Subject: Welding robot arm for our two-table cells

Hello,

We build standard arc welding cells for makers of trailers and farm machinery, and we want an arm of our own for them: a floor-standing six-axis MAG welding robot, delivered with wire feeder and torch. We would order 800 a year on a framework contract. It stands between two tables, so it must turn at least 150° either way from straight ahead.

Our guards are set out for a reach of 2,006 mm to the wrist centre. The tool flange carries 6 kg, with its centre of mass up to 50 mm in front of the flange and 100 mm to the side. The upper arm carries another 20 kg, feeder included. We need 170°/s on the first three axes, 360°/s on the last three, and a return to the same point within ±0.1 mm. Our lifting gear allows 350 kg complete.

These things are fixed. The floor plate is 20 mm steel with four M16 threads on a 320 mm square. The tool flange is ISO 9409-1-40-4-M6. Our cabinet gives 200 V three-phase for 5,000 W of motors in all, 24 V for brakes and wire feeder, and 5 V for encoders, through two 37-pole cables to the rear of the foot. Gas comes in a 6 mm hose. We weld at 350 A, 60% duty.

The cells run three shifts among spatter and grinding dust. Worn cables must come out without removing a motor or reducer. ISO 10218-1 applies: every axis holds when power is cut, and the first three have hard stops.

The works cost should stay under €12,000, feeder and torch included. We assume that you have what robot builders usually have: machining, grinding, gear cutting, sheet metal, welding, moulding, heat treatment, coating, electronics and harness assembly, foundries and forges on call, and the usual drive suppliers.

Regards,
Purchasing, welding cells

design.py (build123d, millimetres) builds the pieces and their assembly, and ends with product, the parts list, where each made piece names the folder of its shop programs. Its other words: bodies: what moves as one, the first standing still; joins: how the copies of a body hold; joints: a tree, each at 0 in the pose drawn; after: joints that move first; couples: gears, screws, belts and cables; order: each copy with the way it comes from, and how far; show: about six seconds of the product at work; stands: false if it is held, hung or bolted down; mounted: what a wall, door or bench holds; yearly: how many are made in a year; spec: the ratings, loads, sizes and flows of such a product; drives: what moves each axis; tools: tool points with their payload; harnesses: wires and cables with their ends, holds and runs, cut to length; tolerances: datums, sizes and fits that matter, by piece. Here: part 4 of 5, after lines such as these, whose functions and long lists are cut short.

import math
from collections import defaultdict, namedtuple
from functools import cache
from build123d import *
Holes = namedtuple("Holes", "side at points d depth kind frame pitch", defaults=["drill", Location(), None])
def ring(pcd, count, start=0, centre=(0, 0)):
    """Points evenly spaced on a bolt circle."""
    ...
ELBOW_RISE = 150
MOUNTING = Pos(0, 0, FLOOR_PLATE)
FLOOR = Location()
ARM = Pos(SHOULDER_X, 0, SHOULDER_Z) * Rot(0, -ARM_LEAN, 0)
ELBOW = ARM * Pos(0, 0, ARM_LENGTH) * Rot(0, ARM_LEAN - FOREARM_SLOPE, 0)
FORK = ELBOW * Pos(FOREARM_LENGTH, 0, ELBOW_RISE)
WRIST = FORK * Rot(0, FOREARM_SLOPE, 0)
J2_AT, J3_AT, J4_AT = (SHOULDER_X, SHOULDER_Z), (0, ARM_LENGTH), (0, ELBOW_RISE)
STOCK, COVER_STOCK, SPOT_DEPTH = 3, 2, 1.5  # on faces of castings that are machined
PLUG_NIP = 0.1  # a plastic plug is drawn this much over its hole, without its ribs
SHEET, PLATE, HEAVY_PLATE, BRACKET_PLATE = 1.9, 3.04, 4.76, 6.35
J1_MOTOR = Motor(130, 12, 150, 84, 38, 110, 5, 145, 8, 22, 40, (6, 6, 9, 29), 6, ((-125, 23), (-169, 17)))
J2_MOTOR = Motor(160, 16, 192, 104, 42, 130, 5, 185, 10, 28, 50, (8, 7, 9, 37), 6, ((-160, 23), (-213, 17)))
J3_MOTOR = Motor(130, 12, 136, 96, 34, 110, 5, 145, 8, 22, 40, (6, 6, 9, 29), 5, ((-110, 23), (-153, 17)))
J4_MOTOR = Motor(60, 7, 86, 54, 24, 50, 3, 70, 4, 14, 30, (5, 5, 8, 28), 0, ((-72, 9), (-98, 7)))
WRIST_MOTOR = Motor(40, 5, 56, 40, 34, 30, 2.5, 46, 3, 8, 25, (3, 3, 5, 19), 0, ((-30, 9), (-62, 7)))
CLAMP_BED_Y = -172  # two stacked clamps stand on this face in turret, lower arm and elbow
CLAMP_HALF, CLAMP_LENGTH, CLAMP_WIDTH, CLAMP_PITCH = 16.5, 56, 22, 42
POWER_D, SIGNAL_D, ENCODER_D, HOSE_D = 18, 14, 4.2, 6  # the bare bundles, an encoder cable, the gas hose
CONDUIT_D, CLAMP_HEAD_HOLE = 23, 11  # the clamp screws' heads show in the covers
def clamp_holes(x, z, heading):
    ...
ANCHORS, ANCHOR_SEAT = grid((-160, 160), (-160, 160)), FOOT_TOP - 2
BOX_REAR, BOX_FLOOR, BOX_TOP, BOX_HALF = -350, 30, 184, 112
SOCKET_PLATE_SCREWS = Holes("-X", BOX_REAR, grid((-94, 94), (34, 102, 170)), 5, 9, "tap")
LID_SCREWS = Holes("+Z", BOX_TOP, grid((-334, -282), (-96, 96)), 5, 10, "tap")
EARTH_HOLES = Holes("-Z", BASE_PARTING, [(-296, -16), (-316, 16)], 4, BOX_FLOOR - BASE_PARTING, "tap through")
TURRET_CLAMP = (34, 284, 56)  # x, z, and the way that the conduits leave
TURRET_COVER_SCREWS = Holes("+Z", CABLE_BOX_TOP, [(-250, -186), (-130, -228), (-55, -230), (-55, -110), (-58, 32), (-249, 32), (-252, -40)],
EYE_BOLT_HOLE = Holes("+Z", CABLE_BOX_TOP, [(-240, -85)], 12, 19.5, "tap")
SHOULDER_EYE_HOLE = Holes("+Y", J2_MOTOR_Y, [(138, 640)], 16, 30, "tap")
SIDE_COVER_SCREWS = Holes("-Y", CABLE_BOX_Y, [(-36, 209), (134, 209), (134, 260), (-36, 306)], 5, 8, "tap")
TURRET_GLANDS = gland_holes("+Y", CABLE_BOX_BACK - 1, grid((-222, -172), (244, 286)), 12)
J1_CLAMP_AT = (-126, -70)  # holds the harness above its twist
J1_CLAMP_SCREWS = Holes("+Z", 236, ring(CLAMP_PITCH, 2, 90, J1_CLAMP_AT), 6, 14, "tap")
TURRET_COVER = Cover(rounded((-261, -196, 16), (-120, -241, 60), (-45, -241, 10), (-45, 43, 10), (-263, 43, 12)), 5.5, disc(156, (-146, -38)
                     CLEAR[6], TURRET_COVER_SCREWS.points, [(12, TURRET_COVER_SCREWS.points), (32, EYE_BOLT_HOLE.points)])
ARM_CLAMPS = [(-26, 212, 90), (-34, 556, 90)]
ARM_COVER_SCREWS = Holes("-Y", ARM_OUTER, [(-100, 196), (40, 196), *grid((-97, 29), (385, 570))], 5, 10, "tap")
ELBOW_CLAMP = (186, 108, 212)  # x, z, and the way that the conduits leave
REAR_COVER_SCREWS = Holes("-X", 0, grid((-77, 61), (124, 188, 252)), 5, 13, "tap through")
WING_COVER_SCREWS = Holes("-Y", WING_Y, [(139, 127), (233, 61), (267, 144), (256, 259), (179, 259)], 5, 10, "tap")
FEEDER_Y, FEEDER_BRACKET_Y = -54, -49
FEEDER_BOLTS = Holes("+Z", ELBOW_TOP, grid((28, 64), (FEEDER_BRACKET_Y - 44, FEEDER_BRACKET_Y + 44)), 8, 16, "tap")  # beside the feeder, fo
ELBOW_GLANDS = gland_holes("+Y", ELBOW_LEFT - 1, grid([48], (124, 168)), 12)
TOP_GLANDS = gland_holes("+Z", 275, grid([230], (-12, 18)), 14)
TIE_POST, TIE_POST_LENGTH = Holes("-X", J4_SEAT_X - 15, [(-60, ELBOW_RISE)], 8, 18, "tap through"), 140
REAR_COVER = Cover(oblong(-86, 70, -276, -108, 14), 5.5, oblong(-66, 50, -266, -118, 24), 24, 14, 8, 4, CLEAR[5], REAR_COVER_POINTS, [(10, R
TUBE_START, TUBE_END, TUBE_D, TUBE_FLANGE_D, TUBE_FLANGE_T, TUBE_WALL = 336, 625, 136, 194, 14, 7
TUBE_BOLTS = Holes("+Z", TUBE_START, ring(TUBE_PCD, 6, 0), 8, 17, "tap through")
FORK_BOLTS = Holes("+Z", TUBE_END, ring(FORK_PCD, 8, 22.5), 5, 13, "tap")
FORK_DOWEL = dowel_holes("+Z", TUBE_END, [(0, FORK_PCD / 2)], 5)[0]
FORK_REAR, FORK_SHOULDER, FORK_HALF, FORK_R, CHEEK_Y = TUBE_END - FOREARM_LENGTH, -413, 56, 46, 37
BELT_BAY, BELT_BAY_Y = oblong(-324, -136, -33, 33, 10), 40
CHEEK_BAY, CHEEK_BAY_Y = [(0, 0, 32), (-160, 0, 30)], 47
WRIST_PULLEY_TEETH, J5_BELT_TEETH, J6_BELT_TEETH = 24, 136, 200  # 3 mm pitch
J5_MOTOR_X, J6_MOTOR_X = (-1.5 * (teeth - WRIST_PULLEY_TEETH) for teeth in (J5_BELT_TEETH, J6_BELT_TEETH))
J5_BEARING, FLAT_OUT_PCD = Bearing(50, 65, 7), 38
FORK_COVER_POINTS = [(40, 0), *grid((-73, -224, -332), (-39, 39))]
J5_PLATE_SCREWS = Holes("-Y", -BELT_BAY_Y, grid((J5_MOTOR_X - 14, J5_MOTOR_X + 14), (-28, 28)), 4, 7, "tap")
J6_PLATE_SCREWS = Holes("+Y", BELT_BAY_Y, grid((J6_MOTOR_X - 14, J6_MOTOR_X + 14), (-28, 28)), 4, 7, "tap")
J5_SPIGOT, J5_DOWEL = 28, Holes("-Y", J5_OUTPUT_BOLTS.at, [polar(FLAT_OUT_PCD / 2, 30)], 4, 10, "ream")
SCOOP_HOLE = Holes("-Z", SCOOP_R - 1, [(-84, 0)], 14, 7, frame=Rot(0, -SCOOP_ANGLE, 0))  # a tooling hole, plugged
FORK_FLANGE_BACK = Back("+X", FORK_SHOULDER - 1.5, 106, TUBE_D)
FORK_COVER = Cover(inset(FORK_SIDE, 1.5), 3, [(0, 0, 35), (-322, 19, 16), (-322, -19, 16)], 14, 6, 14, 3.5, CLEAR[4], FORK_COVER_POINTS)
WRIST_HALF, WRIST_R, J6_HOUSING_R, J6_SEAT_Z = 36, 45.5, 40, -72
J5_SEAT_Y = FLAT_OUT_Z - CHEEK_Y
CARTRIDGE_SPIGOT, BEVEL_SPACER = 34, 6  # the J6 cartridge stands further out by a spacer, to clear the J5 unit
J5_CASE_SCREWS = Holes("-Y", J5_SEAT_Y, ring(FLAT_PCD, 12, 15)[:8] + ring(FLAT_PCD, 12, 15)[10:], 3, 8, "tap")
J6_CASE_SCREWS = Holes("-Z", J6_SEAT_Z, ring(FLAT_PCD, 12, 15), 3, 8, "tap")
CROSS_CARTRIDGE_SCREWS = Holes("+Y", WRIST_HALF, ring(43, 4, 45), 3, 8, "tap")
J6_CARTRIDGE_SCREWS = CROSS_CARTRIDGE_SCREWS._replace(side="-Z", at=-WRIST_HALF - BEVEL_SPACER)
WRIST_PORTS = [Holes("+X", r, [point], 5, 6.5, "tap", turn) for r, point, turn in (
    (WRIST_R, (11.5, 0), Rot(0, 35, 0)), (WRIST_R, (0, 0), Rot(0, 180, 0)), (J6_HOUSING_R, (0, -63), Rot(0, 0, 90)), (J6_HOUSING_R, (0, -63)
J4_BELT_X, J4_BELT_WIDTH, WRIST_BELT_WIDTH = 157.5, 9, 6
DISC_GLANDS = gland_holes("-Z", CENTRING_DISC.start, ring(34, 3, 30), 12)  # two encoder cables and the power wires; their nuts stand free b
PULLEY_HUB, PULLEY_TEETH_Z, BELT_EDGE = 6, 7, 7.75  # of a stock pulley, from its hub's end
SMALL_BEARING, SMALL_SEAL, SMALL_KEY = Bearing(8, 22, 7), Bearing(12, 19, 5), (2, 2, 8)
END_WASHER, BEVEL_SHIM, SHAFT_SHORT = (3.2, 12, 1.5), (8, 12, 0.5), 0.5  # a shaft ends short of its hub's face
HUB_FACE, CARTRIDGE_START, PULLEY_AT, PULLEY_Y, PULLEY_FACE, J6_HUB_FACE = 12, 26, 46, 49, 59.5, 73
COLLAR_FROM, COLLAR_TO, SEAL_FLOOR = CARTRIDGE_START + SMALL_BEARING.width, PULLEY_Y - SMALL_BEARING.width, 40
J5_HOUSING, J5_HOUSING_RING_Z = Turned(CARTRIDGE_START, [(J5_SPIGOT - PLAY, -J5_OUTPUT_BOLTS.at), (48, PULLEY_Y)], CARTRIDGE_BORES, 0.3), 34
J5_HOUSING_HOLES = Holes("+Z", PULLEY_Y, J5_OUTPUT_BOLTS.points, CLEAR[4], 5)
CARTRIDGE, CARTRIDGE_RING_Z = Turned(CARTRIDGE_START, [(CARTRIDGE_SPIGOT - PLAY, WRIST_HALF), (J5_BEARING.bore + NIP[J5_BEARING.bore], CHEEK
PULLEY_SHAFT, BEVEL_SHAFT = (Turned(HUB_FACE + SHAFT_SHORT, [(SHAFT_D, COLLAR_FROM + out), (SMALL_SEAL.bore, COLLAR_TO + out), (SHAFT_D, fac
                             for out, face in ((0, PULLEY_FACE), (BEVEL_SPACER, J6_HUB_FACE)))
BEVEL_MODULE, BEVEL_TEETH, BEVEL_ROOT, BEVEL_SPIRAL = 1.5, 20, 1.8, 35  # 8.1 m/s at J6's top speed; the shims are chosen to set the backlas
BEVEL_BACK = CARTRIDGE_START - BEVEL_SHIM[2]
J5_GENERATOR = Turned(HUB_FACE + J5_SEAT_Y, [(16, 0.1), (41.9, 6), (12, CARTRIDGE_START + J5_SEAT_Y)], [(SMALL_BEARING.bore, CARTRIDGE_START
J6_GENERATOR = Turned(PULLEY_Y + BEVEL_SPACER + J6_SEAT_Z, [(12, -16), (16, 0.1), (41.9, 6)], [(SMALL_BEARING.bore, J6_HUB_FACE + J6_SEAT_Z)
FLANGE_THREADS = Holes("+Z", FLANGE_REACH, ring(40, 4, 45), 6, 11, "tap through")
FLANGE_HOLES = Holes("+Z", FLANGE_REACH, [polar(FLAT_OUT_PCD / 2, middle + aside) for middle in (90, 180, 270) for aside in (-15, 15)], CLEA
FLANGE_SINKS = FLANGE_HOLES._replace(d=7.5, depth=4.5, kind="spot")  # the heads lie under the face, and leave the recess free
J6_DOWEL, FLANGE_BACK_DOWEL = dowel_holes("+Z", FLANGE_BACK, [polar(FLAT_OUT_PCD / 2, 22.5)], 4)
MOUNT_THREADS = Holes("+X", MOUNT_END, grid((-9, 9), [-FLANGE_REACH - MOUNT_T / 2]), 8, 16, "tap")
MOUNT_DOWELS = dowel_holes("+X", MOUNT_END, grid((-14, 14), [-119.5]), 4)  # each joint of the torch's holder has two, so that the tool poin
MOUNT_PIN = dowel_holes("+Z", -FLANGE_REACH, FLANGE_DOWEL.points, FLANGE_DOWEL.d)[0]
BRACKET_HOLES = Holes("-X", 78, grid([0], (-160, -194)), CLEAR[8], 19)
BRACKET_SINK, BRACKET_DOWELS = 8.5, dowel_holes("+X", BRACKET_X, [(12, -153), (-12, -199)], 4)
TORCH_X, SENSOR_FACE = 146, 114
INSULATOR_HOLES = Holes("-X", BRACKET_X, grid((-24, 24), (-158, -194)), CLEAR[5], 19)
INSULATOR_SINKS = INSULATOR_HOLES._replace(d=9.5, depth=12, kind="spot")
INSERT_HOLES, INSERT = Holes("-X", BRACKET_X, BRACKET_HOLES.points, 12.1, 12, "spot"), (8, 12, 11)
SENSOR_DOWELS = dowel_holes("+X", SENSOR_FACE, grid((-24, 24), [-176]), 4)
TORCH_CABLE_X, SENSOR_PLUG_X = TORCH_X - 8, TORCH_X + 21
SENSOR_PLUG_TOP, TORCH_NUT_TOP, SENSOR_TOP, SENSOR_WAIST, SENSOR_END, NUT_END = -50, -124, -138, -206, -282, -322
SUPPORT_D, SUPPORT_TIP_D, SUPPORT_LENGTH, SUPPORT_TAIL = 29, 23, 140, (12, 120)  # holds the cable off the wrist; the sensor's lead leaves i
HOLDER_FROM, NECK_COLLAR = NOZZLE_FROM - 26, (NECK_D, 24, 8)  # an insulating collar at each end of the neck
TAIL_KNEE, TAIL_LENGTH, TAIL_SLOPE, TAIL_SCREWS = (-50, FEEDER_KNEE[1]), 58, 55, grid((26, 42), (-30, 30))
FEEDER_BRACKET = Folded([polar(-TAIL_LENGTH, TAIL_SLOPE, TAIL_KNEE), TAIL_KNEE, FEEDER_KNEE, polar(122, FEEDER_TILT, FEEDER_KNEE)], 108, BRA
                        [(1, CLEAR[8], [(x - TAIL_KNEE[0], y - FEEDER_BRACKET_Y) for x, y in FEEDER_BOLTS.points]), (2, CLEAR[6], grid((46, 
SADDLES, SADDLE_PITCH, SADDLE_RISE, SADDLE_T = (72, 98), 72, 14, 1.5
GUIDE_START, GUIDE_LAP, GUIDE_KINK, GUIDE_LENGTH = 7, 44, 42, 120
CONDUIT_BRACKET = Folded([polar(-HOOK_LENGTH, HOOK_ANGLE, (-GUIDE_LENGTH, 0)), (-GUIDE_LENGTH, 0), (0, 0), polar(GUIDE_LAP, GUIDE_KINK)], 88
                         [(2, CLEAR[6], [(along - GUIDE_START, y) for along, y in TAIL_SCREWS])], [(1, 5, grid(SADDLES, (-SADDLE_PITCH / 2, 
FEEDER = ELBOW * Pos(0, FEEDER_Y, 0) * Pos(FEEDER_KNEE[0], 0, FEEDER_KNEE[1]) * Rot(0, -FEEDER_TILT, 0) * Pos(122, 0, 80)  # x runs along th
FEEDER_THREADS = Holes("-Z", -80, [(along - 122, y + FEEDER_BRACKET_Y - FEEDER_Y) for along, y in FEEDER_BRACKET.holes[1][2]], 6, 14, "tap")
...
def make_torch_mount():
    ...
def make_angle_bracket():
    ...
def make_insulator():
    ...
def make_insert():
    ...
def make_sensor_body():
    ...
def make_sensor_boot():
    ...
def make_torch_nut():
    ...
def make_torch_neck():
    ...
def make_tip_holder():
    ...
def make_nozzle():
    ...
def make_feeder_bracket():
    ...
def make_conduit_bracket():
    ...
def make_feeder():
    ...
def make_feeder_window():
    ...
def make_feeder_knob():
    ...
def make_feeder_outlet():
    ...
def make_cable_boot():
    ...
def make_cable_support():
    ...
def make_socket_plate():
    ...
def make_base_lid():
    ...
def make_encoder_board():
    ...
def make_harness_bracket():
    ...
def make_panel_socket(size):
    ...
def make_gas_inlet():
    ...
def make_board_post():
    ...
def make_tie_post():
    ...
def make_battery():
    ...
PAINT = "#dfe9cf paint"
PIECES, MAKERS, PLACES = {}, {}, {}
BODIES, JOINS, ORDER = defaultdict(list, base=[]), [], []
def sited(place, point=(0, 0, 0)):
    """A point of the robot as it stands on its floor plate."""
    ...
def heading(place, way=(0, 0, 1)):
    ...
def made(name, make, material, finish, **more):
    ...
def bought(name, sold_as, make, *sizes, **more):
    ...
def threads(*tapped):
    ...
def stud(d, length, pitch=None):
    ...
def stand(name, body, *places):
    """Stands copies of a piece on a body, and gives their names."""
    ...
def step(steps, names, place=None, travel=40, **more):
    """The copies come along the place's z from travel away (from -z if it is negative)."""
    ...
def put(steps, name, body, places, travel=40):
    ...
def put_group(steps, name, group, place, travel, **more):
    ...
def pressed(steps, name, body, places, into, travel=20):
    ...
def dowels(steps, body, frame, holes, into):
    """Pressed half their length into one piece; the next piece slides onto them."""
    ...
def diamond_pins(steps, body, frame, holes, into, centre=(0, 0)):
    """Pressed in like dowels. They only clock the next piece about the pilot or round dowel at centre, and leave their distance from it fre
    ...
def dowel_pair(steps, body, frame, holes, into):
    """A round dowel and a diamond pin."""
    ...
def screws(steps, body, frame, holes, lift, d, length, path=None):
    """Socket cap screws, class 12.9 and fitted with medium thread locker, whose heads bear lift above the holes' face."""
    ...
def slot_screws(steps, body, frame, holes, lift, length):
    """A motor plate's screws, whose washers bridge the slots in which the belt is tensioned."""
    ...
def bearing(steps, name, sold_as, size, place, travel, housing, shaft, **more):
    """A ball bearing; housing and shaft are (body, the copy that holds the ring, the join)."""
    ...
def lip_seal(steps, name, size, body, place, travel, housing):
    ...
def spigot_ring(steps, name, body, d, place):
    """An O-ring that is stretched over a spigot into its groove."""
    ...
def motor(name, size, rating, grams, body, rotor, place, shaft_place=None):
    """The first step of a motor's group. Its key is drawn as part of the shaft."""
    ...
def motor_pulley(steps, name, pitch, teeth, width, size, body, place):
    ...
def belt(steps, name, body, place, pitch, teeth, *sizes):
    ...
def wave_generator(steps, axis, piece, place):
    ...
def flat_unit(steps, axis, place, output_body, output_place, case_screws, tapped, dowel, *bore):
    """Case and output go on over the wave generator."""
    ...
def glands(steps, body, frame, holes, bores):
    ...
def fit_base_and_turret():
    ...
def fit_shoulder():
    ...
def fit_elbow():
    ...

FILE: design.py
def cartridge(steps, body, place, shaft, shaft_size, shaft_body, shaft_place, hand=None):
    """Fills the housing that was put first: seal, outer bearing, shaft, inner bearing, keys, and a mitre gear of that hand. The bearings are pressed by their outer rings."""
    housing, copy = steps[0]["put"][0], f"{shaft}-{len(PLACES.get(shaft, [])) + 1}"
    seats = (body, housing, "press"), (shaft_body, copy, "glue")
    lip_seal(steps, "Wrist seal", SMALL_SEAL, body, place * facing("-Z", SEAL_FLOOR), 20, housing)
    bearing(steps, "Bearing 608", "BEARING 608", SMALL_BEARING, place * Pos(0, 0, COLLAR_TO), 10, *seats)
    put(steps, shaft, shaft_body, shaft_place, -50)
    bearing(steps, "Bearing 608", "BEARING 608", SMALL_BEARING, place * Pos(0, 0, CARTRIDGE_START), -30, *seats)
    if shaft_size is BEVEL_SHAFT:
        put(steps, made("Bevel spacer", make_bevel_spacer, TURNING_STEEL, "blackened steel"), shaft_body, shaft_place, -25)
    if hand:
        put(steps, bought("Gear shim", "shim ring {} x {} x {}, steel".format(*BEVEL_SHIM), make_washer, *BEVEL_SHIM, material="steel", finish="bright steel", grams=0.25), shaft_body,
            shaft_place * Pos(0, 0, BEVEL_BACK), -20)
    for seat in key_places(shaft_size):
        put(steps, bought("Key 2x2x8", "parallel key DIN6885 A {} x {} x {}, steel C45".format(*SMALL_KEY), make_key, *SMALL_KEY, material="steel C45", finish="bright steel", grams=0.24),
            shaft_body, shaft_place * seat * Rot(0, 0, 90), 6)
    if hand:
        mitre_gear(steps, hand, shaft_body, shaft_place, shaft_size)


def end_screw(steps, body, place, thread):
    washer = bought("End washer", "shaft end washer {} x {} x {}, hardened steel".format(*END_WASHER), make_washer, *END_WASHER, material="steel", finish="blackened steel", grams=1.2)
    put(steps, washer, body, place * mouths(thread, SHAFT_SHORT)[0], 55)
    screws(steps, body, place, thread, SHAFT_SHORT + END_WASHER[2], 3, 8, 55)


def mitre_gear(steps, hand, body, place, shaft_size):
    sold_as = f"spiral mitre gear, module {BEVEL_MODULE}, {BEVEL_TEETH} teeth, {hand} hand, case hardened, ground teeth, bore 8 with keyway"
    put(steps, bought(f"Mitre gear {hand}", sold_as, make_mitre_gear, 1 if hand == "right" else -1, material="alloy steel", finish="ground steel", grams=40), body, place, -20)
    end_screw(steps, body, place, end_threads(shaft_size)[0])


def wrist_pulley(steps, body, place):
    sold_as = f"timing pulley HTD 3M, {WRIST_PULLEY_TEETH} teeth, {WRIST_BELT_WIDTH} mm belt, stepped bore 8 with keyway"
    put(steps, bought("Wrist pulley", sold_as, make_wrist_pulley, material="steel", finish="blackened steel", grams=24), body, place * Pos(0, 0, PULLEY_AT), 20)
    end_screw(steps, body, place, end_threads(PULLEY_SHAFT)[1])


def fit_wrist(fork):
    housing, shaft = made("Bevel cartridge", make_bevel_cartridge, TURNING_STEEL, "blackened steel"), made("Pulley shaft", make_pulley_shaft, SHAFT_STEEL, "ground steel")
    wrist, unit, place = [], [], TOOL * Pos(0, 0, BEVEL_SPACER)
    put(wrist, made("Wrist body", make_wrist_body, CAST_ALUMINIUM, PAINT), "wrist", WRIST)
    put(unit, housing, "wrist", place)
    cartridge(unit, "wrist", place, made("Bevel shaft", make_bevel_shaft, SHAFT_STEEL, "ground steel"), BEVEL_SHAFT, "J6 input", TOOL, "right")
    spigot_ring(unit, "Cartridge O ring", "wrist", CARTRIDGE_SPIGOT, place * Pos(0, 0, CARTRIDGE_RING_Z))
    put_group(wrist, "J6 cartridge", unit, TOOL, 70)
    screws(wrist, "wrist", WRIST, J6_CARTRIDGE_SCREWS, PULLEY_Y - WRIST_HALF, 3, 20)
    place = WRIST * facing("-Z", J6_SEAT_Z)
    wave_generator(wrist, "J6", J6_GENERATOR, place)
    end_screw(wrist, "J6 input", TOOL, end_threads(BEVEL_SHAFT)[1])
    flat_unit(wrist, "J6", place, "flange", place, J6_CASE_SCREWS, J6_OUTPUT_THREADS, J6_OUTPUT_DOWEL, 10, 2.5)
    output = FORK * facing("-Y", J5_SEAT_Y)
    wave_generator(wrist, "J5", J5_GENERATOR, output)
    flat_unit(wrist, "J5", WRIST * facing("-Y", J5_SEAT_Y), "forearm", output, J5_CASE_SCREWS, J5_OUTPUT_THREADS, J5_OUTPUT_DOWEL, J5_SPIGOT, 13)
    flange = []
    put(flange, made("Tool flange", make_tool_flange, "steel C45", "nickel steel"), "flange", TOOL)
    diamond_pins(flange, "flange", TOOL, FLANGE_BACK_DOWEL, "Tool flange-1")
    put_group(wrist, "tool flange", flange, TOOL, 40)
    screws(wrist, "flange", TOOL, FLANGE_HOLES, -FLANGE_SINKS.depth, 4, 12)
    for port in WRIST_PORTS:  # flush, with thread sealant
        put(wrist, bought("Wrist grease plug", "ISO4026 M5x5", make_set_screw, 5, 5, finish="blackened steel"), "wrist", WRIST * mouths(port, -0.2)[0], 8)
    put_group(fork, "wrist", wrist, FORK * facing("-Z", 0), 110)
    dowels(fork, "forearm", output, J5_OUTPUT_DOWEL, "Fork-1")  # tight in the cheek, and a sliding fit in the reducer's output

    unit, right = [], FORK * facing("-Y", 0)
    put(unit, made("J5 input housing", make_j5_input_housing, TURNING_STEEL, "blackened steel"), "forearm", right)
    cartridge(unit, "forearm", right, shaft, PULLEY_SHAFT, "J5 input", right)
    wrist_pulley(unit, "J5 input", right)
    spigot_ring(unit, "J5 input O ring", "forearm", J5_SPIGOT, right * Pos(0, 0, J5_HOUSING_RING_Z))
    put_group(fork, "J5 input", unit, right, 50)
    screws(fork, "forearm", right, J5_HOUSING_HOLES, 0, 4, 20)
    end_screw(fork, "J5 input", right, end_threads(PULLEY_SHAFT)[0])  # through the cross cartridge's seat

    unit, left = [], WRIST * facing("+Y", 0)
    meshed = left * Rot(0, 0, 180 / BEVEL_TEETH)
    copy = put(unit, housing, "wrist", left)
    bearing(unit, "J5 bearing", "thin section bearing 50 x 65 x 7, radial, sealed 2RS, clearance C3, 6.1 kN", J5_BEARING, left * Pos(0, 0, CHEEK_BAY_Y - J5_BEARING.width), -25,
            ("forearm", "Fork-1", "glue"), ("wrist", copy, "press"), material="bearing steel", grams=26)
    cartridge(unit, "wrist", left, shaft, PULLEY_SHAFT, "J6 cross shaft", meshed, "left")
    wrist_pulley(unit, "J6 cross shaft", meshed)
    spigot_ring(unit, "Cartridge O ring", "wrist", CARTRIDGE_SPIGOT, left * Pos(0, 0, CARTRIDGE_RING_Z))
    put_group(fork, "cross cartridge", unit, left, 60, lead=-165, at=sited(left))  # its gear turns as the spiral teeth slide into mesh
    screws(fork, "wrist", WRIST, CROSS_CARTRIDGE_SCREWS, PULLEY_Y - WRIST_HALF, 3, 20)


def fit_forearm():
    tube = []
    put(tube, made("Forearm tube", make_forearm_tube, CAST_ALUMINIUM, PAINT), "forearm", ROLL)
    dowels(tube, "forearm", ROLL, FORK_DOWEL, "Forearm tube-1")
    put_group(ORDER, "forearm tube", tube, ROLL, 40)
    screws(ORDER, "forearm", ROLL, TUBE_BOLTS, TUBE_FLANGE_T, 8, 25)

    fork = []
    put(fork, made("Fork", make_fork, CAST_ALUMINIUM, PAINT), "forearm", FORK)
    pressed(fork, bought("Scoop plug", "ribbed blanking plug for a 14 mm hole", make_dowel, SCOOP_HOLE.d + PLUG_NIP, 5, material="LDPE", finish="black plastic", grams=0.6), "forearm",
            [FORK * p for p in mouths(SCOOP_HOLE, -5.5)], "Fork-1")
    fit_wrist(fork)
    for axis, holes, x, teeth in (("J5", J5_PLATE_SCREWS, J5_MOTOR_X, J5_BELT_TEETH), ("J6", J6_PLATE_SCREWS, J6_MOTOR_X, J6_BELT_TEETH)):
        place = FORK * facing(holes.side, holes.at, (x, 0)) * Rot(0, 0, 180)
        drive = motor("Wrist motor", WRIST_MOTOR, "100 W, 0.32 N m", 650, "forearm", f"{axis} rotor", place)
        put(drive, made("Wrist motor plate", make_wrist_motor_plate, SHEET_STEEL, "zinc steel"), "forearm", place)
        screws(drive, "forearm", place, Holes("-Z", 0, ring(WRIST_MOTOR.pcd, 4, 45), 3, PLATE), WRIST_MOTOR.plate, 3, 8)
        motor_pulley(drive, "Wrist motor pulley", 3, WRIST_PULLEY_TEETH, WRIST_BELT_WIDTH, WRIST_MOTOR, f"{axis} rotor", place * Pos(0, 0, PULLEY_AT - BELT_BAY_Y))
        put_group(fork, f"{axis} motor", drive, place, 120)
        belt(fork, f"{axis} belt", "forearm", FORK * facing(holes.side, 0) * Pos(0, 0, PULLEY_AT + BELT_EDGE + WRIST_BELT_WIDTH / 2) * Rot(0, 0, 180), 3, teeth,
             WRIST_PULLEY_TEETH, WRIST_PULLEY_TEETH, -x, WRIST_BELT_WIDTH)
        slot_screws(fork, "forearm", FORK, holes, PLATE, 10)
    JOINS.append([put(fork, made("Centring disc", make_centring_disc, ALUMINIUM, "anodised aluminium"), "forearm", ROLL, -20), "Fork-1", "glue"])
    glands(fork, "forearm", ROLL, DISC_GLANDS, (ENCODER_D, ENCODER_D, 6.5))
    put_group(ORDER, "fork", fork, ROLL, 50)  # wired on the bench; its tails are drawn back through the tube and the J4 liner
    for point in FORK_BOLTS.points:
        screws(ORDER, "forearm", ROLL, FORK_BOLTS._replace(points=[point]), FORK_FLANGE_BACK.at - FORK_REAR, 5, 20, [(0, 0, 23), (*point, 0)])


def clamp_places(frame, clamp):
    """The middles of the two stacked conduit clamps, signal and power; x runs along the conduits."""
    return [frame * facing("-Y", CLAMP_BED_Y, clamp) * Rot(0, 0, clamp[2]) * Pos(0, 0, k * CLAMP_HALF) for k in (1, 3)]


def clamp_half(steps, body, place, bore, cap):
    name = bought(f"Clamp half {bore}", f"half shell of a two-screw block clamp for hose and cable, {bore} mm", make_clamp_half, bore, material="PP", finish="black plastic", grams=12)
    step(steps, stand(name, body, place * Rot(0 if cap else 180, 0, 0)), place, 90)


def fit_wiring():
    """The two harnesses are made up on the socket plate, drawn in with it, and laid one over the other in the open clamps."""
    panel, t = [], SOCKET_PLATE.t
    put(panel, made("Socket plate", make_socket_plate, PLATE_STEEL, PAINT), "base", PANEL * Pos(0, 0, -t))
    put(panel, bought("Gas inlet", "bulkhead hose fitting M8 for 6 mm hose", make_gas_inlet, material="brass", finish="brass", grams=28, threads=stud(8, 12)), "base",
        PANEL * facing("-Z", -t, GAS_INLET))
    put(panel, bought("Gas inlet nut", "ISO4035 M8", make_nut, 8, 4), "base", PANEL * Pos(*GAS_INLET))
    for name, sold_as, grams, size in zip(("Power socket", "Signal socket"), ("shell 36, 37 pins, 250 V, 13 of 23 A and 24 of 13 A", "shell 28, 37 pins, 60 V 5 A"), (170, 110), SOCKETS):
        put(panel, bought(name, "circular flange socket, " + sold_as, make_panel_socket, size, material="aluminium", finish="grey steel", grams=grams), "base", PANEL * facing("-Z", -t, size.centre))
    screws(panel, "base", PANEL, Holes("-Z", -t, SOCKET_SCREWS, 4, t), 4, 4, 8)
    earth = bought("Earth screw", "earth screw M4x6 with captive serrated washer", make_earth_screw, material="steel", finish="zinc steel", grams=2, threads=stud(4, 4.5))
    put(panel, earth, "base", PANEL * Pos(*EARTH_STUD))
    put(panel, bought("Board post", "hexagon standoff M3 x 10, male and female", make_board_post, material="brass", finish="brass", grams=2,
                      threads=stud(3, 4) + threads(Holes("+Z", BOARD_GAP, [(0, 0)], 3, 6))), "base", [PANEL * Pos(*p) for p in BOARD_POSTS])
    put(panel, made("Encoder board", make_encoder_board, "FR4", "green plastic"), "base", PANEL * Pos(*BOARD_AT, BOARD_GAP))
    screws(panel, "base", PANEL, Holes("+Z", BOARD_GAP, BOARD_POSTS, 3, 6), BOARD_T, 3, 6)
    step(panel, stand(made("Harness bracket", make_harness_bracket, PLATE_STEEL, PAINT), "base", CLAMP_WEB), PANEL)
    screws(panel, "base", PANEL, Holes("+Z", 0, HARNESS_BRACKET_SCREWS, 5, t), HARNESS_BRACKET.t, 5, 10)
    for cap in (False, True):
        for place, bore in zip(BASE_CLAMPS, (SIGNAL_D, POWER_D)):
            clamp_half(panel, "base", place, bore, cap)
    through = Holes("+Z", 2 * CLAMP_HALF, HARNESS_BRACKET.holes[1][2], 6, 0)
    screws(panel, "base", CLAMP_WEB, through, 0, 6, 80)
    put(panel, bought("Nut M6", "ISO4032 M6", make_nut, 6, 5.2), "base", [CLAMP_WEB * facing("-Z", -through.at - HARNESS_BRACKET.t, p) for p in through.points], 12)
    put_group(ORDER, "socket plate", panel, PANEL, -130)
    screws(ORDER, "base", FLOOR, SOCKET_PLATE_SCREWS, t, 5, 12)
    put(ORDER, earth, "base", [Pos(*p, BOX_FLOOR) for p in EARTH_HOLES.points], BOX_TOP)
    put(ORDER, bought("Tie post", f"steel spacer bolt M8, class 8.8, {TIE_POST_LENGTH} long", make_tie_post, material="steel", finish="zinc steel", grams=165, threads=stud(8, 12)), "elbow",
        ELBOW * mouths(TIE_POST)[0], 200)
    stacks = [("turret", FLOOR, TURRET_CLAMP), *(("lower arm", ARM, at) for at in ARM_CLAMPS), ("elbow", ELBOW, ELBOW_CLAMP)]
    for layer, bore in enumerate((SIGNAL_D, POWER_D)):
        for cap in (False, True):
            for body, place, size in [("turret", J1_CLAMPS[layer], bore), *[(body, clamp_places(frame, at)[layer], CONDUIT_D) for body, frame, at in stacks]]:
                clamp_half(ORDER, body, place, size, cap)
    screws(ORDER, "turret", FLOOR, J1_CLAMP_SCREWS, 4 * CLAMP_HALF, 6, 75, [(0, 0, 110), (-200, 0, 0)])
    for body, frame, at in stacks:
        screws(ORDER, body, frame, clamp_holes(*at), 4 * CLAMP_HALF, 6, 75)


def fit_tooling():
    sold_as, outward = "air-cooled MAG robot torch 350 A, 45 degree neck, with shock sensor (24 V, normally closed), its lead and cable support", WRIST * facing("+X", 0)
    torch = [{"put": stand(bought("Shock sensor", sold_as, make_sensor_body, material="aluminium", finish="aluminium", grams=480, threads=threads(SENSOR_THREADS)), "flange", WRIST)}]
    for name, make, material, finish, grams in (("Shock sensor boot", make_sensor_boot, "PA6", "black plastic", 270), ("Torch nut", make_torch_nut, "brass", "brass", 180),
                                                ("Torch neck", make_torch_neck, "copper", "chrome", 190), ("Tip holder", make_tip_holder, "brass", "brass", 70),
                                                ("Nozzle", make_nozzle, "copper", "nickel", 50)):
        torch[0]["put"] += stand(bought(name, sold_as, make, material=material, finish=finish, grams=grams), "flange", WRIST)
    torch[0]["put"] += stand(bought("Neck collar", sold_as, make_washer, *NECK_COLLAR, material="PTFE", finish="white plastic", grams=4), "flange",
                             WRIST * facing("-Z", NUT_END, (TORCH_X, 0)), WRIST * NECK_END * facing("-Z", HOLDER_FROM))
    torch[0]["put"] += stand(bought("Torch cable support", sold_as, make_cable_support, material="PA6", finish="black plastic", grams=60), "flange", SUPPORT)
    block, (bore, outside, length) = [], INSERT
    put(block, made("Insulator", make_insulator, "phenolic laminate", "black plastic"), "flange", WRIST)
    insert = bought("Threaded insert M8", f"knurled bond-in insert M{bore}, {outside} outside, {length} long", make_insert, material="brass", finish="brass", grams=5,
                    threads=threads(Holes("+Z", 0, [(0, 0)], bore, length)))
    for place in mouths(INSERT_HOLES):  # set in epoxy: each holds 4 kN, against 0.3 kN when the shock sensor trips
        JOINS.append([put(block, insert, "flange", WRIST * place, 15), "Insulator-1", "glue"])
    dowel_pair(block, "flange", WRIST, SENSOR_DOWELS[0], "Insulator-1")
    put_group(torch, "insulator", block, outward, -40)
    screws(torch, "flange", WRIST, INSULATOR_HOLES, -INSULATOR_SINKS.depth, 5, 14)
    pressed(torch, bought("Screw cap", "ribbed insulating plug for a 9.5 mm counterbore", make_dowel, INSULATOR_SINKS.d + PLUG_NIP, 6, material="LDPE", finish="black plastic", grams=0.4), "flange",
            [WRIST * p for p in mouths(INSULATOR_SINKS, -6)], "Insulator-1")
    holder = []
    put(holder, made("Torch mount", make_torch_mount, ALUMINIUM, "anodised aluminium"), "flange", WRIST)
    diamond_pins(holder, "flange", WRIST, MOUNT_PIN, "Torch mount-1")
    dowel_pair(holder, "flange", WRIST, MOUNT_DOWELS[0], "Torch mount-1")
    step(holder, stand(made("Angle bracket", make_angle_bracket, ALUMINIUM, "black anodised aluminium"), "flange", WRIST), outward)
    screws(holder, "flange", WRIST, MOUNT_THREADS, 11, 8, 25)
    dowel_pair(holder, "flange", WRIST, BRACKET_DOWELS[0], "Angle bracket-1")
    put_group(holder, "torch", torch, outward, 40)
    screws(holder, "flange", WRIST, BRACKET_HOLES, -BRACKET_SINK, 8, 20)
    put_group(ORDER, "torch and holder", holder, TOOL, 20)
    screws(ORDER, "flange", TOOL, FLANGE_THREADS, 4, 6, 12)

    feeder, bracket = [], ELBOW * Pos(0, FEEDER_BRACKET_Y, 0)
    put(feeder, made("Feeder bracket", make_feeder_bracket, PLATE_STEEL, PAINT), "elbow", bracket)
    put(feeder, bought("Wire feeder", "four-roll wire feeder, 24 V 80 W, with encoder, gas valve and shock sensor socket", make_feeder, material="aluminium", finish="black paint", grams=3700,
                       threads=threads(FEEDER_THREADS, FEEDER_KNOBS, FEEDER_OUTLET)), "elbow", FEEDER)
    screws(feeder, "elbow", FEEDER, FEEDER_THREADS, BRACKET_PLATE, 6, 16)
    tail = bracket * on_leg(FEEDER_BRACKET, 0, (0, 0))
    guide = tail * Pos(GUIDE_START, 0, CONDUIT_BRACKET.t) * Rot(0, GUIDE_KINK, 0)
    step(feeder, stand(made("Conduit bracket", make_conduit_bracket, SHEET_STEEL, PAINT), "elbow", guide), tail, 60)
    screws(feeder, "elbow", tail, Holes("+Z", 0, TAIL_SCREWS, 6, BRACKET_PLATE), CONDUIT_BRACKET.t, 6, 12)
    put(feeder, bought("Saddle", "two-hole saddle for three 14 mm conduits", make_saddle, material="steel", finish="zinc steel", grams=18), "elbow",
        [guide * on_leg(CONDUIT_BRACKET, 1, (along, 0)) for along in SADDLES])
    screws(feeder, "elbow", guide * on_leg(CONDUIT_BRACKET, 1, (0, 0)), Holes("+Z", 0, CONDUIT_BRACKET.taps[0][2], 5, CONDUIT_BRACKET.t), SADDLE_T, 5, 14)
    put_group(ORDER, "feeder", feeder, ELBOW, 60)
    screws(ORDER, "elbow", ELBOW, FEEDER_BOLTS, BRACKET_PLATE, 8, 20)
    aside = FEEDER * facing("-Y", 0)
    step(ORDER, stand(bought("Feeder window", "clear guard of the wire feeder", make_feeder_window, material="PC", finish="#8a8ca0 plastic", grams=120), "elbow", FEEDER), aside, 10)
    put(ORDER, bought("Feeder knob", "fluted knob 20 with M5 stud", make_feeder_knob, material="PA6", finish="black plastic", grams=8, threads=stud(5, 13)), "elbow",
        [FEEDER * p for p in mouths(FEEDER_KNOBS, 6)], 15)
    sold_as = "plug of the torch's hose pack, 350 A, with boot"
    step(ORDER, stand(bought("Torch cable plug", sold_as, make_feeder_outlet, material="brass", finish="brass", grams=130, threads=stud(12, 10)), "elbow", FEEDER * facing("+X", 0))
         + stand(bought("Torch cable boot", sold_as, make_cable_boot, material="PVC", finish="#1f8fc4 plastic", grams=220), "elbow", FEEDER), FEEDER * facing("+X", 0))
    for point in ANCHORS:
        foot, out = Pos(*point, ANCHOR_SEAT), (0, point[1], 0)
        put(ORDER, bought("Anchor washer", "ISO7089 M16", make_washer, 17, 30, 3, finish="brass"), "base", foot, [(0, 0, 4), out])
        put(ORDER, bought("Anchor screw", "ISO4762 M16x55", make_cap_screw, 16, 55, finish="brass"), "base", foot * Pos(0, 0, 3), [(0, 0, 60), out])


def fit_covers():
    lid = []
    put(lid, made("Base lid", make_base_lid, SHEET_STEEL, PAINT), "base", Pos(0, 0, BOX_TOP))
    place = Pos(*BATTERY_AT, BOX_TOP)
    put(lid, bought("Battery", "lithium thionyl chloride battery pack 3.6 V 5 Ah, not rechargeable, with fuse and lead", make_battery, material="ABS", finish="black plastic", grams=55,
                    threads=threads(BATTERY_EARS)), "base", place, -20)
    screws(lid, "base", place, BATTERY_EARS, SHEET, 3, 8)
    put_group(ORDER, "base lid", lid, FLOOR, 20)
    screws(ORDER, "base", FLOOR, LID_SCREWS, SHEET, 5, 10)
    for name, make, material, body, frame, holes, t, length in (
            ("Turret cover", make_turret_cover, CAST_ALUMINIUM, "turret", FLOOR, TURRET_COVER_SCREWS, TURRET_COVER.t - SPOT_DEPTH, 12),
            ("Turret side cover", make_turret_side_cover, SHEET_STEEL, "turret", FLOOR, SIDE_COVER_SCREWS, SHEET, 8),
            ("Arm cover", make_arm_cover, SHEET_STEEL, "lower arm", ARM, ARM_COVER_SCREWS, SHEET, 10),
            ("Elbow side cover", make_elbow_side_cover, SHEET_STEEL, "elbow", ELBOW, WING_COVER_SCREWS, SHEET, 10),
            ("Elbow rear cover", make_elbow_rear_cover, CAST_ALUMINIUM, "elbow", ELBOW, REAR_COVER_SCREWS, REAR_COVER.t - SPOT_DEPTH, 12),
            *(("Fork cover", make_fork_cover, CAST_ALUMINIUM, "forearm", FORK, Holes(side, at, FORK_COVER_POINTS, 4, 8), FORK_COVER.t, 10)
              for side, at in (("-Y", -FORK_HALF), ("+Y", FORK_HALF)))):
        put(ORDER, made(name, make, material, PAINT), body, frame * facing(holes.side, holes.at), 14)
        screws(ORDER, body, frame, holes, t, holes.d, length)
    put(ORDER, bought("Eye bolt", "eye bolt DIN580 M12, 340 kg", make_eye_bolt, 12, 20.5, 30, 54, material="steel", finish="brass", grams=180, threads=stud(12, 20.5)), "turret",
        mouths(EYE_BOLT_HOLE, TURRET_COVER.t - SPOT_DEPTH)[0] * Rot(0, 0, -45), 70)
    put(ORDER, bought("Shoulder eye bolt", "eye bolt DIN580 M16, 700 kg, 350 kg from the side", make_eye_bolt, 16, 27, 35, 63, material="steel", finish="brass", grams=280, threads=stud(16, 27)),
        "turret", mouths(SHOULDER_EYE_HOLE)[0] * Rot(0, 0, 90), 30)

# The foundry supplies the five aluminium links solution treated and aged (T6, 165 MPa at least).
CAST_ALUMINIUM, ALUMINIUM, SHEET_STEEL, PLATE_STEEL = "aluminium A356", "aluminium 6061-T6", "steel DC01", "mild steel S235"
GEAR_STEEL, TURNING_STEEL, SHAFT_STEEL, RING_STEEL = "case-hardening steel 16MnCr5", "free-cutting steel 11SMnPb30", "steel C45", "structural steel S355"
FLAT_UNITS = {axis: f"strain wave reducer, flat unit 17, {rating}, with crossed roller bearing, output seal and keyed hub" for axis, rating in (("J5", "80 to 1, 15 N m"), ("J6", "50 to 1, 11 N m"))}
ROLL = ELBOW * facing("+X", 0, J4_AT)  # z runs along J4
TOOL = WRIST * facing("-Z", 0)  # z runs along J6
SUPPORT = WRIST * Pos(TORCH_CABLE_X, 0, TORCH_NUT_TOP)  # z runs up the torch cable
PANEL = facing("+X", BOX_REAR)  # the socket plate's inner face
CLAMP_WEB = facing("-Y", HARNESS_BRACKET_AT[0], (BOX_REAR, HARNESS_BRACKET_AT[1]))  # the harness bracket's right face
BASE_CLAMPS = [CLAMP_WEB * facing(side, at, (BASE_CLAMP_REACH, 0)) for side, at in (("-Z", -HARNESS_BRACKET.t - CLAMP_HALF), ("+Z", CLAMP_HALF))]
J1_CLAMPS = [Pos(*J1_CLAMP_AT, J1_CLAMP_SCREWS.at + k * CLAMP_HALF) for k in (1, 3)]

fit_base_and_turret()
fit_shoulder()
fit_elbow()
fit_forearm()
glands(ORDER, "turret", FLOOR, TURRET_GLANDS, (ENCODER_D, 10, ENCODER_D, 9))
glands(ORDER, "elbow", ELBOW, ELBOW_GLANDS, (7.5, ENCODER_D))
glands(ORDER, "elbow", ELBOW, TOP_GLANDS, (HOSE_D, 7))
fit_wiring()
fit_covers()
fit_tooling()


# ================================================================ wiring
# The cabinet holds the amplifiers, contactors and stop circuit; a stop opens the 200 V and the brake rail. It feeds the two sockets:
#   200 V, three phases for each motor, from the six-axis amplifier: power socket, power harness (J1 10.5 A, J2 14, J3 7.8, J4 1.5, J5 and J6 1.1)
#     J1 to J3 and pin 37 have the 23 A contacts; three times the current flows for 0.2 s at a start. Wound for 0.68 N m/A, these motors give 166 V at most at top speed.
#   24 V for each brake, from the brake outputs: power socket, power harness (0.9 A on J1 to J3, 0.3 A at the wrist)
#   5 V 0.45 A and a serial pair for each encoder: signal socket, panel leads, fuse on the encoder board, signal harness
#   3.6 V 0.2 mA for the turn counters: battery, diodes on the encoder board, signal harness
#   24 V for the feeder's motor (3.3 A) and gas valve (0.3 A), 5 V for its encoder, and the shock sensor's stop input: signal socket, signal harness, feeder
#     The feeder hands its pins 9 and 10 on to its M8 socket, from which the sensor's own lead runs along the torch cable.
# Each encoder cable's screen has a pin in every plug; the board earths them through its four posts to bare spots on the socket plate.
# Each motor has an earth wire and a pin of its own. Pin 37 earths the base, and a strap the socket plate.
# Welding current: the welding supply's own cable, the feeder's terminal, torch cable, tip. The feeder's foot and the torch's insulator keep it off the arm.
# Gas, 25 l/min at a loss of 0.25 bar: inlet on the socket plate, 6x4 hose in the power harness, the feeder's valve, torch cable, nozzle.
# The wrist's wires pass through the J4 belt. They part behind the elbow's side cover, so that the belt or the forearm comes off alone.
def end(copy, by, place, **more):
    return {"on": copy, "by": by, "at": sited(place), "out": heading(place), "row": heading(place, (1, 0, 0)), **more}


def held(place):
    """The hold of the gland or clamp that stands at a place; a clamp holds once its cap is on."""
    found = [f"{name}-{k}" for name, places in PLACES.items() for k, p in enumerate(places, 1)
             if name.startswith(("Clamp", "Cable gland")) and (p.position - place.position).length < 0.1]
    if found[0].startswith("Clamp"):
        return {"by": found[0], "at": sited(place), "along": heading(place, (1, 0, 0)), "after": found[1]}
    return {"by": found[0], "at": sited(place, (0, 0, 16)), "along": heading(place)}


def led(frame, *points):
    return [sited(frame, p) for p in points]


def solder_cups(copy, size, numbers):
    """The back of a 37-pin socket."""
    cups = [p for share, count in ((0.75, 18), (0.5, 12), (0.25, 6), (0, 1)) for p in ring(share * size.d, count)]
    place = PANEL * Pos(*size.centre, 14 - SOCKET_PLATE.t)
    return end(copy, "solder", place, pins={str(n): sited(place, (*cups[n - 1], 0)) for n in numbers}, after=BOARD_ON)


def earth_ring(copy, out):
    place = PLACES["Earth screw"][copy - 1]
    return {"on": f"Earth screw-{copy}", "by": "ring M4", "at": sited(place), "out": out, "row": heading(place)}


def motor_plugs(which, axes):
    """The power (0) or encoder (1) plugs of some axes' motors."""
    plugs = {}
    for axis in axes:
        name, copy, size = MOTORS[axis - 1]
        place = PLACES[name][copy - 1] * socket_mouth(size, which)
        kinds = ("M23", "M17") if has_round_sockets(size) else ("Micro-Fit 2x3", "JST PHD 2x4")  # a power plug fits no encoder socket
        plugs[f"m{axis}"] = end(f"{name}-{copy}", kinds[which], place, fitted_in_place=True, keyed="axis label and lead length")
    return plugs


def wrist_link(layer, side, mates):
    """One half of the plug pair in the signal (0) or power (1) wires to the wrist."""
    x, *centre = WRIST_LINKS[layer]
    return end("Elbow housing-1", ("DF11 2x7", "Micro-Fit 2x6")[layer], ELBOW * facing(side, x, centre), mates=mates, after=CLAMPS_SHUT)


def post_tie(layer, x):
    return {"tie": "Tie post-1", "at": sited(ELBOW, (x, TIE_POST.points[0][0], ELBOW_RISE + (12, -12)[layer])), "along": [0, 1, 0], "after": CLAMPS_SHUT}


def wrist_holds(layer, **discs):
    return {"post": post_tie(layer, 78), **{name: held(ROLL * mouths(DISC_GLANDS)[k]) for name, k in discs.items()}}


def encoder_cable(axis, start, stop):
    """start and stop are (end, the pin before the cable's first)."""
    return {"kind": "3x2x0.14 screened twisted pair robot cable", "d": ENCODER_D, "from": start[0], "to": stop[0],
            "cores": [[net.format(axis), str(start[1] + pin), str(stop[1] + pin), colour, 0.07] for pin, (net, colour) in enumerate(zip(ENCODER_PINS, CORE_COLOURS), 1)]}


def trunk_end(axis, pins=len(ENCODER_PINS)):
    """Where an axis' wires leave the trunk: (end, the pin before their first)."""
    return ("link", pins * WRIST_AXES.index(axis)) if axis in WRIST_AXES else (f"m{axis}", 0)


def trunk_holds(layer):
    """The holds of the signal (0) or power (1) harness."""
    return {"base": held(BASE_CLAMPS[layer]), "hub": held(J1_CLAMPS[layer]), "turret": held(clamp_places(FLOOR, TURRET_CLAMP)[layer]),
            "arm low": held(clamp_places(ARM, ARM_CLAMPS[0])[layer]), "arm high": held(clamp_places(ARM, ARM_CLAMPS[1])[layer]),
            "elbow": held(clamp_places(ELBOW, ELBOW_CLAMP)[layer]),
            "post": post_tie(layer, 56), "top": held(ELBOW * mouths(TOP_GLANDS)[1 - layer]),
            "g1": held(mouths(TURRET_GLANDS)[(0, 3)[layer]]), "g2": held(mouths(TURRET_GLANDS)[(2, 1)[layer]]), "g3": held(ELBOW * mouths(ELBOW_GLANDS)[1 - layer])}


def covered(cover, *via):
    return {"via": list(via), "cover": cover}


def conduit(layer):
    y = CLAMP_BED_Y - (1 + 2 * layer) * CLAMP_HALF
    return covered("conduit 17", "turret", J2_LOOP, *led(FLOOR, (135, y, 407), (172, y, 495), (140, y, 580)), "arm low", ARM_RUN, "arm high", J3_LOOP,
                   *led(ELBOW, (-37, y, -70), (-20, y, 0), (45, y, 52)), "elbow")


MOTORS = [("J1 motor", 1, J1_MOTOR), ("J2 motor", 1, J2_MOTOR), ("J3 motor", 1, J3_MOTOR), ("J4 motor", 1, J4_MOTOR), ("Wrist motor", 1, WRIST_MOTOR), ("Wrist motor", 2, WRIST_MOTOR)]
MOTOR_WIRES = [("AWG14", 10.5, 0.9), ("AWG12", 14, 0.9), ("AWG16", 7.8, 0.9), ("AWG22", 1.5, 0.3), ("AWG22", 1.1, 0.3), ("AWG22", 1.1, 0.3)]  # size, amps, the brake's amps
ARM_AXES, WRIST_AXES, WRIST_LINKS = (1, 2, 3, 4), (5, 6), [(200, -186, 255), (205, -210, 254)]  # the plug pairs lie under the side box's roof
J2_LOOP, ARM_RUN, J3_LOOP = 508, 346, 434
BOARD_ON, CLAMPS_SHUT, FORK_WIRED, FEEDER_ON = "Screw M3x6-4", "Screw M6x75-10", "Cable gland 6.5-1", "Screw M8x20-6"  # steps of the order
CORE_COLOURS = ["red", "black", "orange", "brown", "blue", "violet", "bare"]

POWER_HARNESS = {
    "name": "Power", "after": trunk_holds(1)["elbow"]["by"],
    "ends": {"socket": solder_cups("Power socket-1", SOCKETS[0], range(1, 38)), **motor_plugs(0, ARM_AXES),
             "earth": earth_ring(2, [0, -1, 0]), "link": wrist_link(1, "+X", "Wrist power.link"),
             "gas in": end("Gas inlet-1", "fitting", PANEL * Pos(*GAS_INLET, 12 - SOCKET_PLATE.t), after=BOARD_ON),
             "gas out": end("Wire feeder-1", "fitting", FEEDER * facing("+X", FEEDER_BARB[0], FEEDER_BARB[1:]), after=FEEDER_ON)},
    "holds": trunk_holds(1),
    "runs": [covered("ties", "socket", 115, "base"), ["socket", 130, *led(FLOOR, (-300, -74, 66), (-292, -75, 42)), "earth"], ["gas in", 110, "base"],
             covered("sleeve", "base", 585, *led(FLOOR, (-140, -24, 52), (-50, -18, 46), (-4, -10, 100), (0, -10, 230), (-30, -35, 285)), "hub"),
             covered("ties", "hub", 405, *led(FLOOR, (-190, -110, 275), (-150, -195, 255), (-30, -220, 240)), "turret"),
             covered("sleeve", "hub", 160, *led(FLOOR, (-172, -20, 286)), "g1", 110, "m1"),
             covered("sleeve", "hub", 205, *led(FLOOR, (-215, -30, 286)), "g2", 465, *led(FLOOR, (-238, 132, 340), (-200, 155, 440), (-90, 163, 495)), "m2"),
             conduit(1),
             covered("ties", "elbow", 355, *led(ELBOW, (238, -200, 165), (205, -150, 172), (110, -118, 134), (72, -96, 132)), "post"),
             covered("sleeve", "elbow", 200, *led(ELBOW, (246, -216, 170), (246, -212, 232)), "link"),
             ["elbow", 335, *led(ELBOW, (240, -190, 175), (238, -110, 228), (232, -45, 232)), "top", 145, *led(ELBOW, (245, -25, 335), (255, -55, 365)), "gas out"],
             covered("sleeve", "post", 164, "g3", 295, *led(ELBOW, (0, 150, 124), (-95, 115, 105)), "m3"),
             ["post", 150, *led(ELBOW, (62, -90, 185)), "m4"]],
    "wires": [["PE", "socket.37", "earth.1", "AWG12 green-yellow flex"]],
    "cables": [{"kind": "grey PU hose 6x4", "d": HOSE_D, "from": "gas in", "to": "gas out"}]}
WRIST_POWER = {
    "name": "Wrist power", "after": FORK_WIRED, "ends": {"link": wrist_link(1, "-X", "Power.link"), **motor_plugs(0, WRIST_AXES)}, "holds": wrist_holds(1, disc=2), "wires": [],
    "runs": [covered("sleeve", "link", 240, *led(ELBOW, (160, -175, 220), (115, -120, 156)), "post"), ["post", 586, *led(ELBOW, (110, -4, 146), (230, 0, 146)), "disc"],
             covered("sleeve", "disc", 264, *led(FORK, (-300, -8, -29), (-240, -10, -29)), "m5"), ["disc", 154, "m6"]]}
for axis, (size, amps, brake) in enumerate(MOTOR_WIRES, 1):
    plug, before = trunk_end(axis, 6)
    for pin, (net, kind, load) in enumerate([(f"U{axis}", f"{size} red", amps), (f"V{axis}", f"{size} white", amps), (f"W{axis}", f"{size} black", amps), ("PE", f"{size} green-yellow", 0),
                                             (f"BRAKE{axis}+", "AWG24 yellow", brake), (f"BRAKE{axis}-", "AWG24 blue", brake)], 1):
        POWER_HARNESS["wires"].append([net, f"socket.{6 * axis - 6 + pin}", f"{plug}.{before + pin}", kind + " flex", load])
        if axis in WRIST_AXES:
            WRIST_POWER["wires"].append([net, f"{plug}.{before + pin}", f"m{axis}.{pin}", kind + " flex", load])

SIGNAL_HARNESS = {
    "name": "Signal", "after": trunk_holds(0)["elbow"]["by"],
    "ends": {"socket": solder_cups("Signal socket-1", SOCKETS[1], range(27, 38)), **motor_plugs(1, ARM_AXES), "link": wrist_link(0, "+X", "Wrist signal.link"),
             **{f"b{axis}": {"board": "Encoder board-1", "ref": f"J{axis}", "keyed": "axis label", "after": BOARD_ON} for axis in range(1, 7)},
             "feeder": end("Wire feeder-1", "M17", FEEDER * facing("+X", FEEDER_SOCKET[0], FEEDER_SOCKET[1:]), fitted_in_place=True, after=FEEDER_ON)},
    "holds": trunk_holds(0),
    "runs": [covered("ties", "socket", 115, "base"),
             *[[f"b{axis}", length, *led(FLOOR, (-296, 7 * axis, 112)), "base"] for axis, length in enumerate((160, 150, 140, 135, 130, 135), 1)],
             covered("sleeve", "base", 590, *led(FLOOR, (-60, 16, 46), (8, 10, 110), (10, 6, 225), (-40, -25, 270)), "hub"),
             covered("ties", "hub", 360, *led(FLOOR, (-180, -105, 246), (-140, -175, 238), (-30, -188, 240)), "turret"),
             ["hub", 205, *led(FLOOR, (-215, -30, 246)), "g1", 240, *led(FLOOR, (-232, 115, 300), (-222, 118, 390)), "m1"],
             ["hub", 160, *led(FLOOR, (-172, -20, 246)), "g2", 485, *led(FLOOR, (-172, 150, 262), (-150, 200, 360), (-60, 215, 490)), "m2"],
             conduit(0),
             covered("ties", "elbow", 335, *led(ELBOW, (226, -170, 140), (205, -122, 195), (100, -112, 172)), "post"),
             ["elbow", 212, *led(ELBOW, (248, -186, 160), (248, -186, 228)), "link"],
             covered("sleeve", "elbow", 328, *led(ELBOW, (238, -165, 165), (242, -100, 230), (236, -20, 238)), "top", 185, *led(ELBOW, (275, 15, 325), (308, -10, 358)), "feeder"),
             ["post", 164, "g3", 320, *led(ELBOW, (0, 160, 168), (-95, 145, 115)), "m3"],
             ["post", 205, *led(ELBOW, (48, -90, 196)), "m4"]],
    "wires": [[net, f"socket.{26 + pin}", f"feeder.{pin}", kind, amps] for pin, (net, kind, amps) in enumerate(
        [("FEED+", "AWG20 red flex", 3.3), ("FEED-", "AWG20 black flex", 3.3), ("VALVE+", "AWG24 yellow flex", 0.3), ("VALVE-", "AWG24 blue flex", 0.3)], 1)],
    "cables": [*[encoder_cable(axis, (f"b{axis}", 0), trunk_end(axis)) for axis in range(1, 7)],
               {"kind": "3x2x0.14 screened twisted pair robot cable", "d": ENCODER_D, "from": "socket", "to": "feeder",
                "cores": [[net, str(26 + pin), str(pin), colour, 0.05] for pin, (net, colour) in enumerate(zip(["FEED_5V", "FEED_0V", "FEED_A", "FEED_B", "SHOCK1", "SHOCK2", "SCREEN"], CORE_COLOURS), 5)]}]}
WRIST_SIGNAL = {
    "name": "Wrist signal", "after": FORK_WIRED, "ends": {"link": wrist_link(0, "-X", "Signal.link"), **motor_plugs(1, WRIST_AXES)}, "holds": wrist_holds(0, disc5=0, disc6=1),
    "runs": [["link", 220, *led(ELBOW, (155, -160, 240), (105, -110, 198)), "post"],
             *[["post", 586, *led(ELBOW, (110, y - 4, 154), (230, y, 154)), gland] for gland, y in (("disc5", 3), ("disc6", -3))],
             ["disc5", 268, *led(FORK, (-300, 14, 29), (-245, 20, 27)), "m5"], ["disc6", 160, "m6"]],
    "cables": [encoder_cable(axis, trunk_end(axis), (f"m{axis}", 0)) for axis in WRIST_AXES]}
for harness, plug, way in ((POWER_HARNESS, "m1", [0, 0, -1]), (POWER_HARNESS, "m3", heading(ELBOW)), (SIGNAL_HARNESS, "m3", heading(ELBOW))):  # angled plugs
    harness["ends"][plug].update(exit=way, row=[0, 1, 0])

PANEL_LEADS = [
    {"name": "Earth strap", "after": CLAMPS_SHUT, "ends": {"plate": earth_ring(1, [0, 0, -1]), "base": earth_ring(3, [0, -1, 0])},
     "runs": [["plate", 95, *led(FLOOR, (-335, -21, 68), (-322, -26, 44)), "base"]], "wires": [["PE", "plate.1", "base.1", "AWG14 green-yellow flex"]]},
    {"name": "Panel", "after": BOARD_ON,
     "ends": {"socket": solder_cups("Signal socket-1", SOCKETS[1], range(1, 17)), **{ref: {"board": "Encoder board-1", "ref": ref, "keyed": "label"} for ref in ("J7", "J8")}},
     "runs": [covered("twisted", "socket", 110, *led(FLOOR, (-296, y, 96)), ref) for ref, y in (("J7", 22), ("J8", 46))],
     "wires": [[net, f"socket.{8 * k + pin}", f"J{7 + k}.{pin}", f"AWG24 {(CORE_COLOURS[:6] + ['white', 'grey'])[pin - 1]}", 0.25 if pin < 3 else 0.03]
               for k, nets in enumerate(FEED_PINS) for pin, net in enumerate(nets, 1)]},
    {"name": "Battery", "after": CLAMPS_SHUT,
     "ends": {"pack": end("Battery-1", "lead", facing("-Y", -39, (BATTERY_AT[0], BOX_TOP - 9))), "board": {"board": "Encoder board-1", "ref": "J9"}},
     "runs": [["pack", 170, *led(FLOOR, (-290, -75, 155), (-290, -72, 125)), "board"]],
     "wires": [["CELL1", "pack.1", "board.1", "AWG24 red", 0.001], ["GND", "pack.2", "board.2", "AWG24 black", 0.001]]}]

# The torch cable is a torsion hose pack, 1.4 m with its ends. Three fine-stranded welding cores, the tube for the wire's liner, the gas tube and the sensor's lead
# lie loose in one sleeve, so that each takes the wrist's twist by itself
# 350 A at 60% duty heat the cores as 271 A do without end. Each wrist axis runs its whole range with the pack on. Wound a whole turn round the straight wrist,
# J4 and J6 added together, it needs 1,000 of its free length; every attitude of the torch lies within half a turn.
TORCH_FREE, WELD_CORES, WELD_AMPS, WELD_PCD = 1040, 3, 271, 10
SENSOR_LEAD = {"kind": "2x0.34 robot cable", "d": 4}


def pack_end(copy, place):
    """The welding cores are crimped round the nipples of the two tubes, and moulded over."""
    pins = {**{f"W{k}": p for k, p in enumerate(ring(WELD_PCD, WELD_CORES), 1)}, "1": (-WELD_PCD / 2, 1), "2": (-WELD_PCD / 2, -1)}
    return end(copy, "mould", place, pins={name: sited(place, (*p, 0)) for name, p in pins.items()})


def sensor_lead(start, stop, second_pin="2"):
    return {**SENSOR_LEAD, "from": start, "to": stop, "cores": [["SHOCK1", "1", "1", "brown", 0.01], ["SHOCK2", second_pin, "2", "blue", 0.01]]}


TORCH_CABLE = {
    "name": "Torch",
    "ends": {"feeder": pack_end("Torch cable boot-1", FEEDER * facing("+X", BOOT_END)), "torch": pack_end("Torch cable support-1", SUPPORT * Pos(0, 0, SUPPORT_LENGTH))},
    "runs": [covered("sleeve", "feeder", TORCH_FREE, *led(FLOOR, (-125, -45, 1770), (85, -35, 1865), (275, -30, 1955), (430, -20, 2000), (565, -10, 1980), (640, -5, 1915)), "torch")],
    "wires": [["WELD+", f"feeder.W{k}", f"torch.W{k}", "25 mm2 black PTFE flex", round(WELD_AMPS / WELD_CORES, 1)] for k in range(1, WELD_CORES + 1)],
    "cables": [*[{"kind": f"black PA hose 6x4 for the {what}", "d": HOSE_D, "from": "feeder", "to": "torch"} for what in ("liner", "gas")], sensor_lead("feeder", "torch")]}
SENSOR_TAILS = [  # the lead's two ends, where it leaves the pack
    {"name": "Feeder tail",
     "ends": {"socket": end("Wire feeder-1", "M8 3", FEEDER * facing("+X", FEEDER_SENSOR_SOCKET[0], FEEDER_SENSOR_SOCKET[1:])),
              "boot": end("Torch cable boot-1", "lead", FEEDER * facing("-Z", BOOT_TAIL[1], (BOOT_TAIL[0], 0)))},
     "runs": [["socket", 122, *led(FEEDER, (110, -2, -54)), "boot"]], "cables": [sensor_lead("socket", "boot", "3")]},
    {"name": "Sensor tail",
     "ends": {"support": end("Torch cable support-1", "lead", SUPPORT * facing("+X", SUPPORT_TAIL[0], (0, SUPPORT_TAIL[1]))),
              "sensor": end("Shock sensor-1", "lead", WRIST * Pos(SENSOR_PLUG_X, 0, SENSOR_PLUG_TOP))},
     "runs": [["support", 58, "sensor"]], "cables": [sensor_lead("support", "sensor")]}]


def copies(name):
    piece = MAKERS[name]()
    return [MOUNTING * place * piece for place in PLACES[name]]


if __name__ == "__main__":
    assembly = Compound(children=[
        *copies("Base"),  # Base
        *copies("Diamond pin 8x16"),  # Diamond pin 8x16
        *copies("Turret"),  # Turret
        *copies("J1 stop pin"),  # J1 stop pin
        *copies("J1 stop sleeve"),  # J1 stop sleeve
        *copies("J1 seal"),  # J1 seal
        *copies("J1 gear bearing outer ring"),  # J1 gear bearing outer ring
        *copies("J1 gear bearing inner ring"),  # J1 gear bearing inner ring
        *copies("J1 reducer case"),  # J1 reducer case
        *copies("J1 reducer carrier"),  # J1 reducer carrier
        *copies("J1 centre gear"),  # J1 centre gear
        *copies("J1 case O ring"),  # J1 case O ring
        *copies("Screw M10x40"),  # Screw M10x40
        *copies("J1 O ring"),  # J1 O ring
        *copies("Screw M12x40"),  # Screw M12x40
        *copies("Cable tube"),  # Cable tube
        *copies("J1 liner"),  # J1 liner
        *copies("Tube O ring"),  # Tube O ring
        *copies("Screw M5x14"),  # Screw M5x14
        *copies("J1 motor"),  # J1 motor
        *copies("J1 motor shaft"),  # J1 motor shaft
        *copies("J1 pinion"),  # J1 pinion
        *copies("Screw M6x30"),  # Screw M6x30
        *copies("Screw M8x25"),  # Screw M8x25
        *copies("Grease plug"),  # Grease plug
        *copies("J2 buffer"),  # J2 buffer
        *copies("J2 seal"),  # J2 seal
        *copies("J2 reducer case"),  # J2 reducer case
        *copies("J2 reducer carrier"),  # J2 reducer carrier
        *copies("J2 reducer crank"),  # J2 reducer crank
        *copies("J2 case O ring"),  # J2 case O ring
        *copies("Diamond pin 10x20"),  # Diamond pin 10x20
        *copies("J2 motor"),  # J2 motor
        *copies("J2 motor shaft"),  # J2 motor shaft
        *copies("J2 input gear"),  # J2 input gear
        *copies("Screw M6x80"),  # Screw M6x80
        *copies("Screw M10x30"),  # Screw M10x30
        *copies("J2 O ring"),  # J2 O ring
        *copies("Lower arm"),  # Lower arm
        *copies("J2 pressure ring"),  # J2 pressure ring
        *copies("Screw M10x45"),  # Screw M10x45
        *copies("J3 buffer"),  # J3 buffer
        *copies("Rear buffer"),  # Rear buffer
        *copies("Elbow housing"),  # Elbow housing
        *copies("J3 seal"),  # J3 seal
        *copies("J3 reducer case"),  # J3 reducer case
        *copies("J3 reducer carrier"),  # J3 reducer carrier
        *copies("J3 reducer crank"),  # J3 reducer crank
        *copies("J3 case O ring"),  # J3 case O ring
        *copies("Screw M6x35"),  # Screw M6x35
        *copies("J3 motor"),  # J3 motor
        *copies("J3 motor shaft"),  # J3 motor shaft
        *copies("J3 input gear"),  # J3 input gear
        *copies("Screw M5x60"),  # Screw M5x60
        *copies("J3 O ring"),  # J3 O ring
        *copies("J4 reducer housing"),  # J4 reducer housing
        *copies("J4 reducer output"),  # J4 reducer output
        *copies("J4 wave generator"),  # J4 wave generator
        *copies("J4 pulley"),  # J4 pulley
        *copies("Screw M3x20"),  # Screw M3x20
        *copies("Dowel 4x10"),  # Dowel 4x10
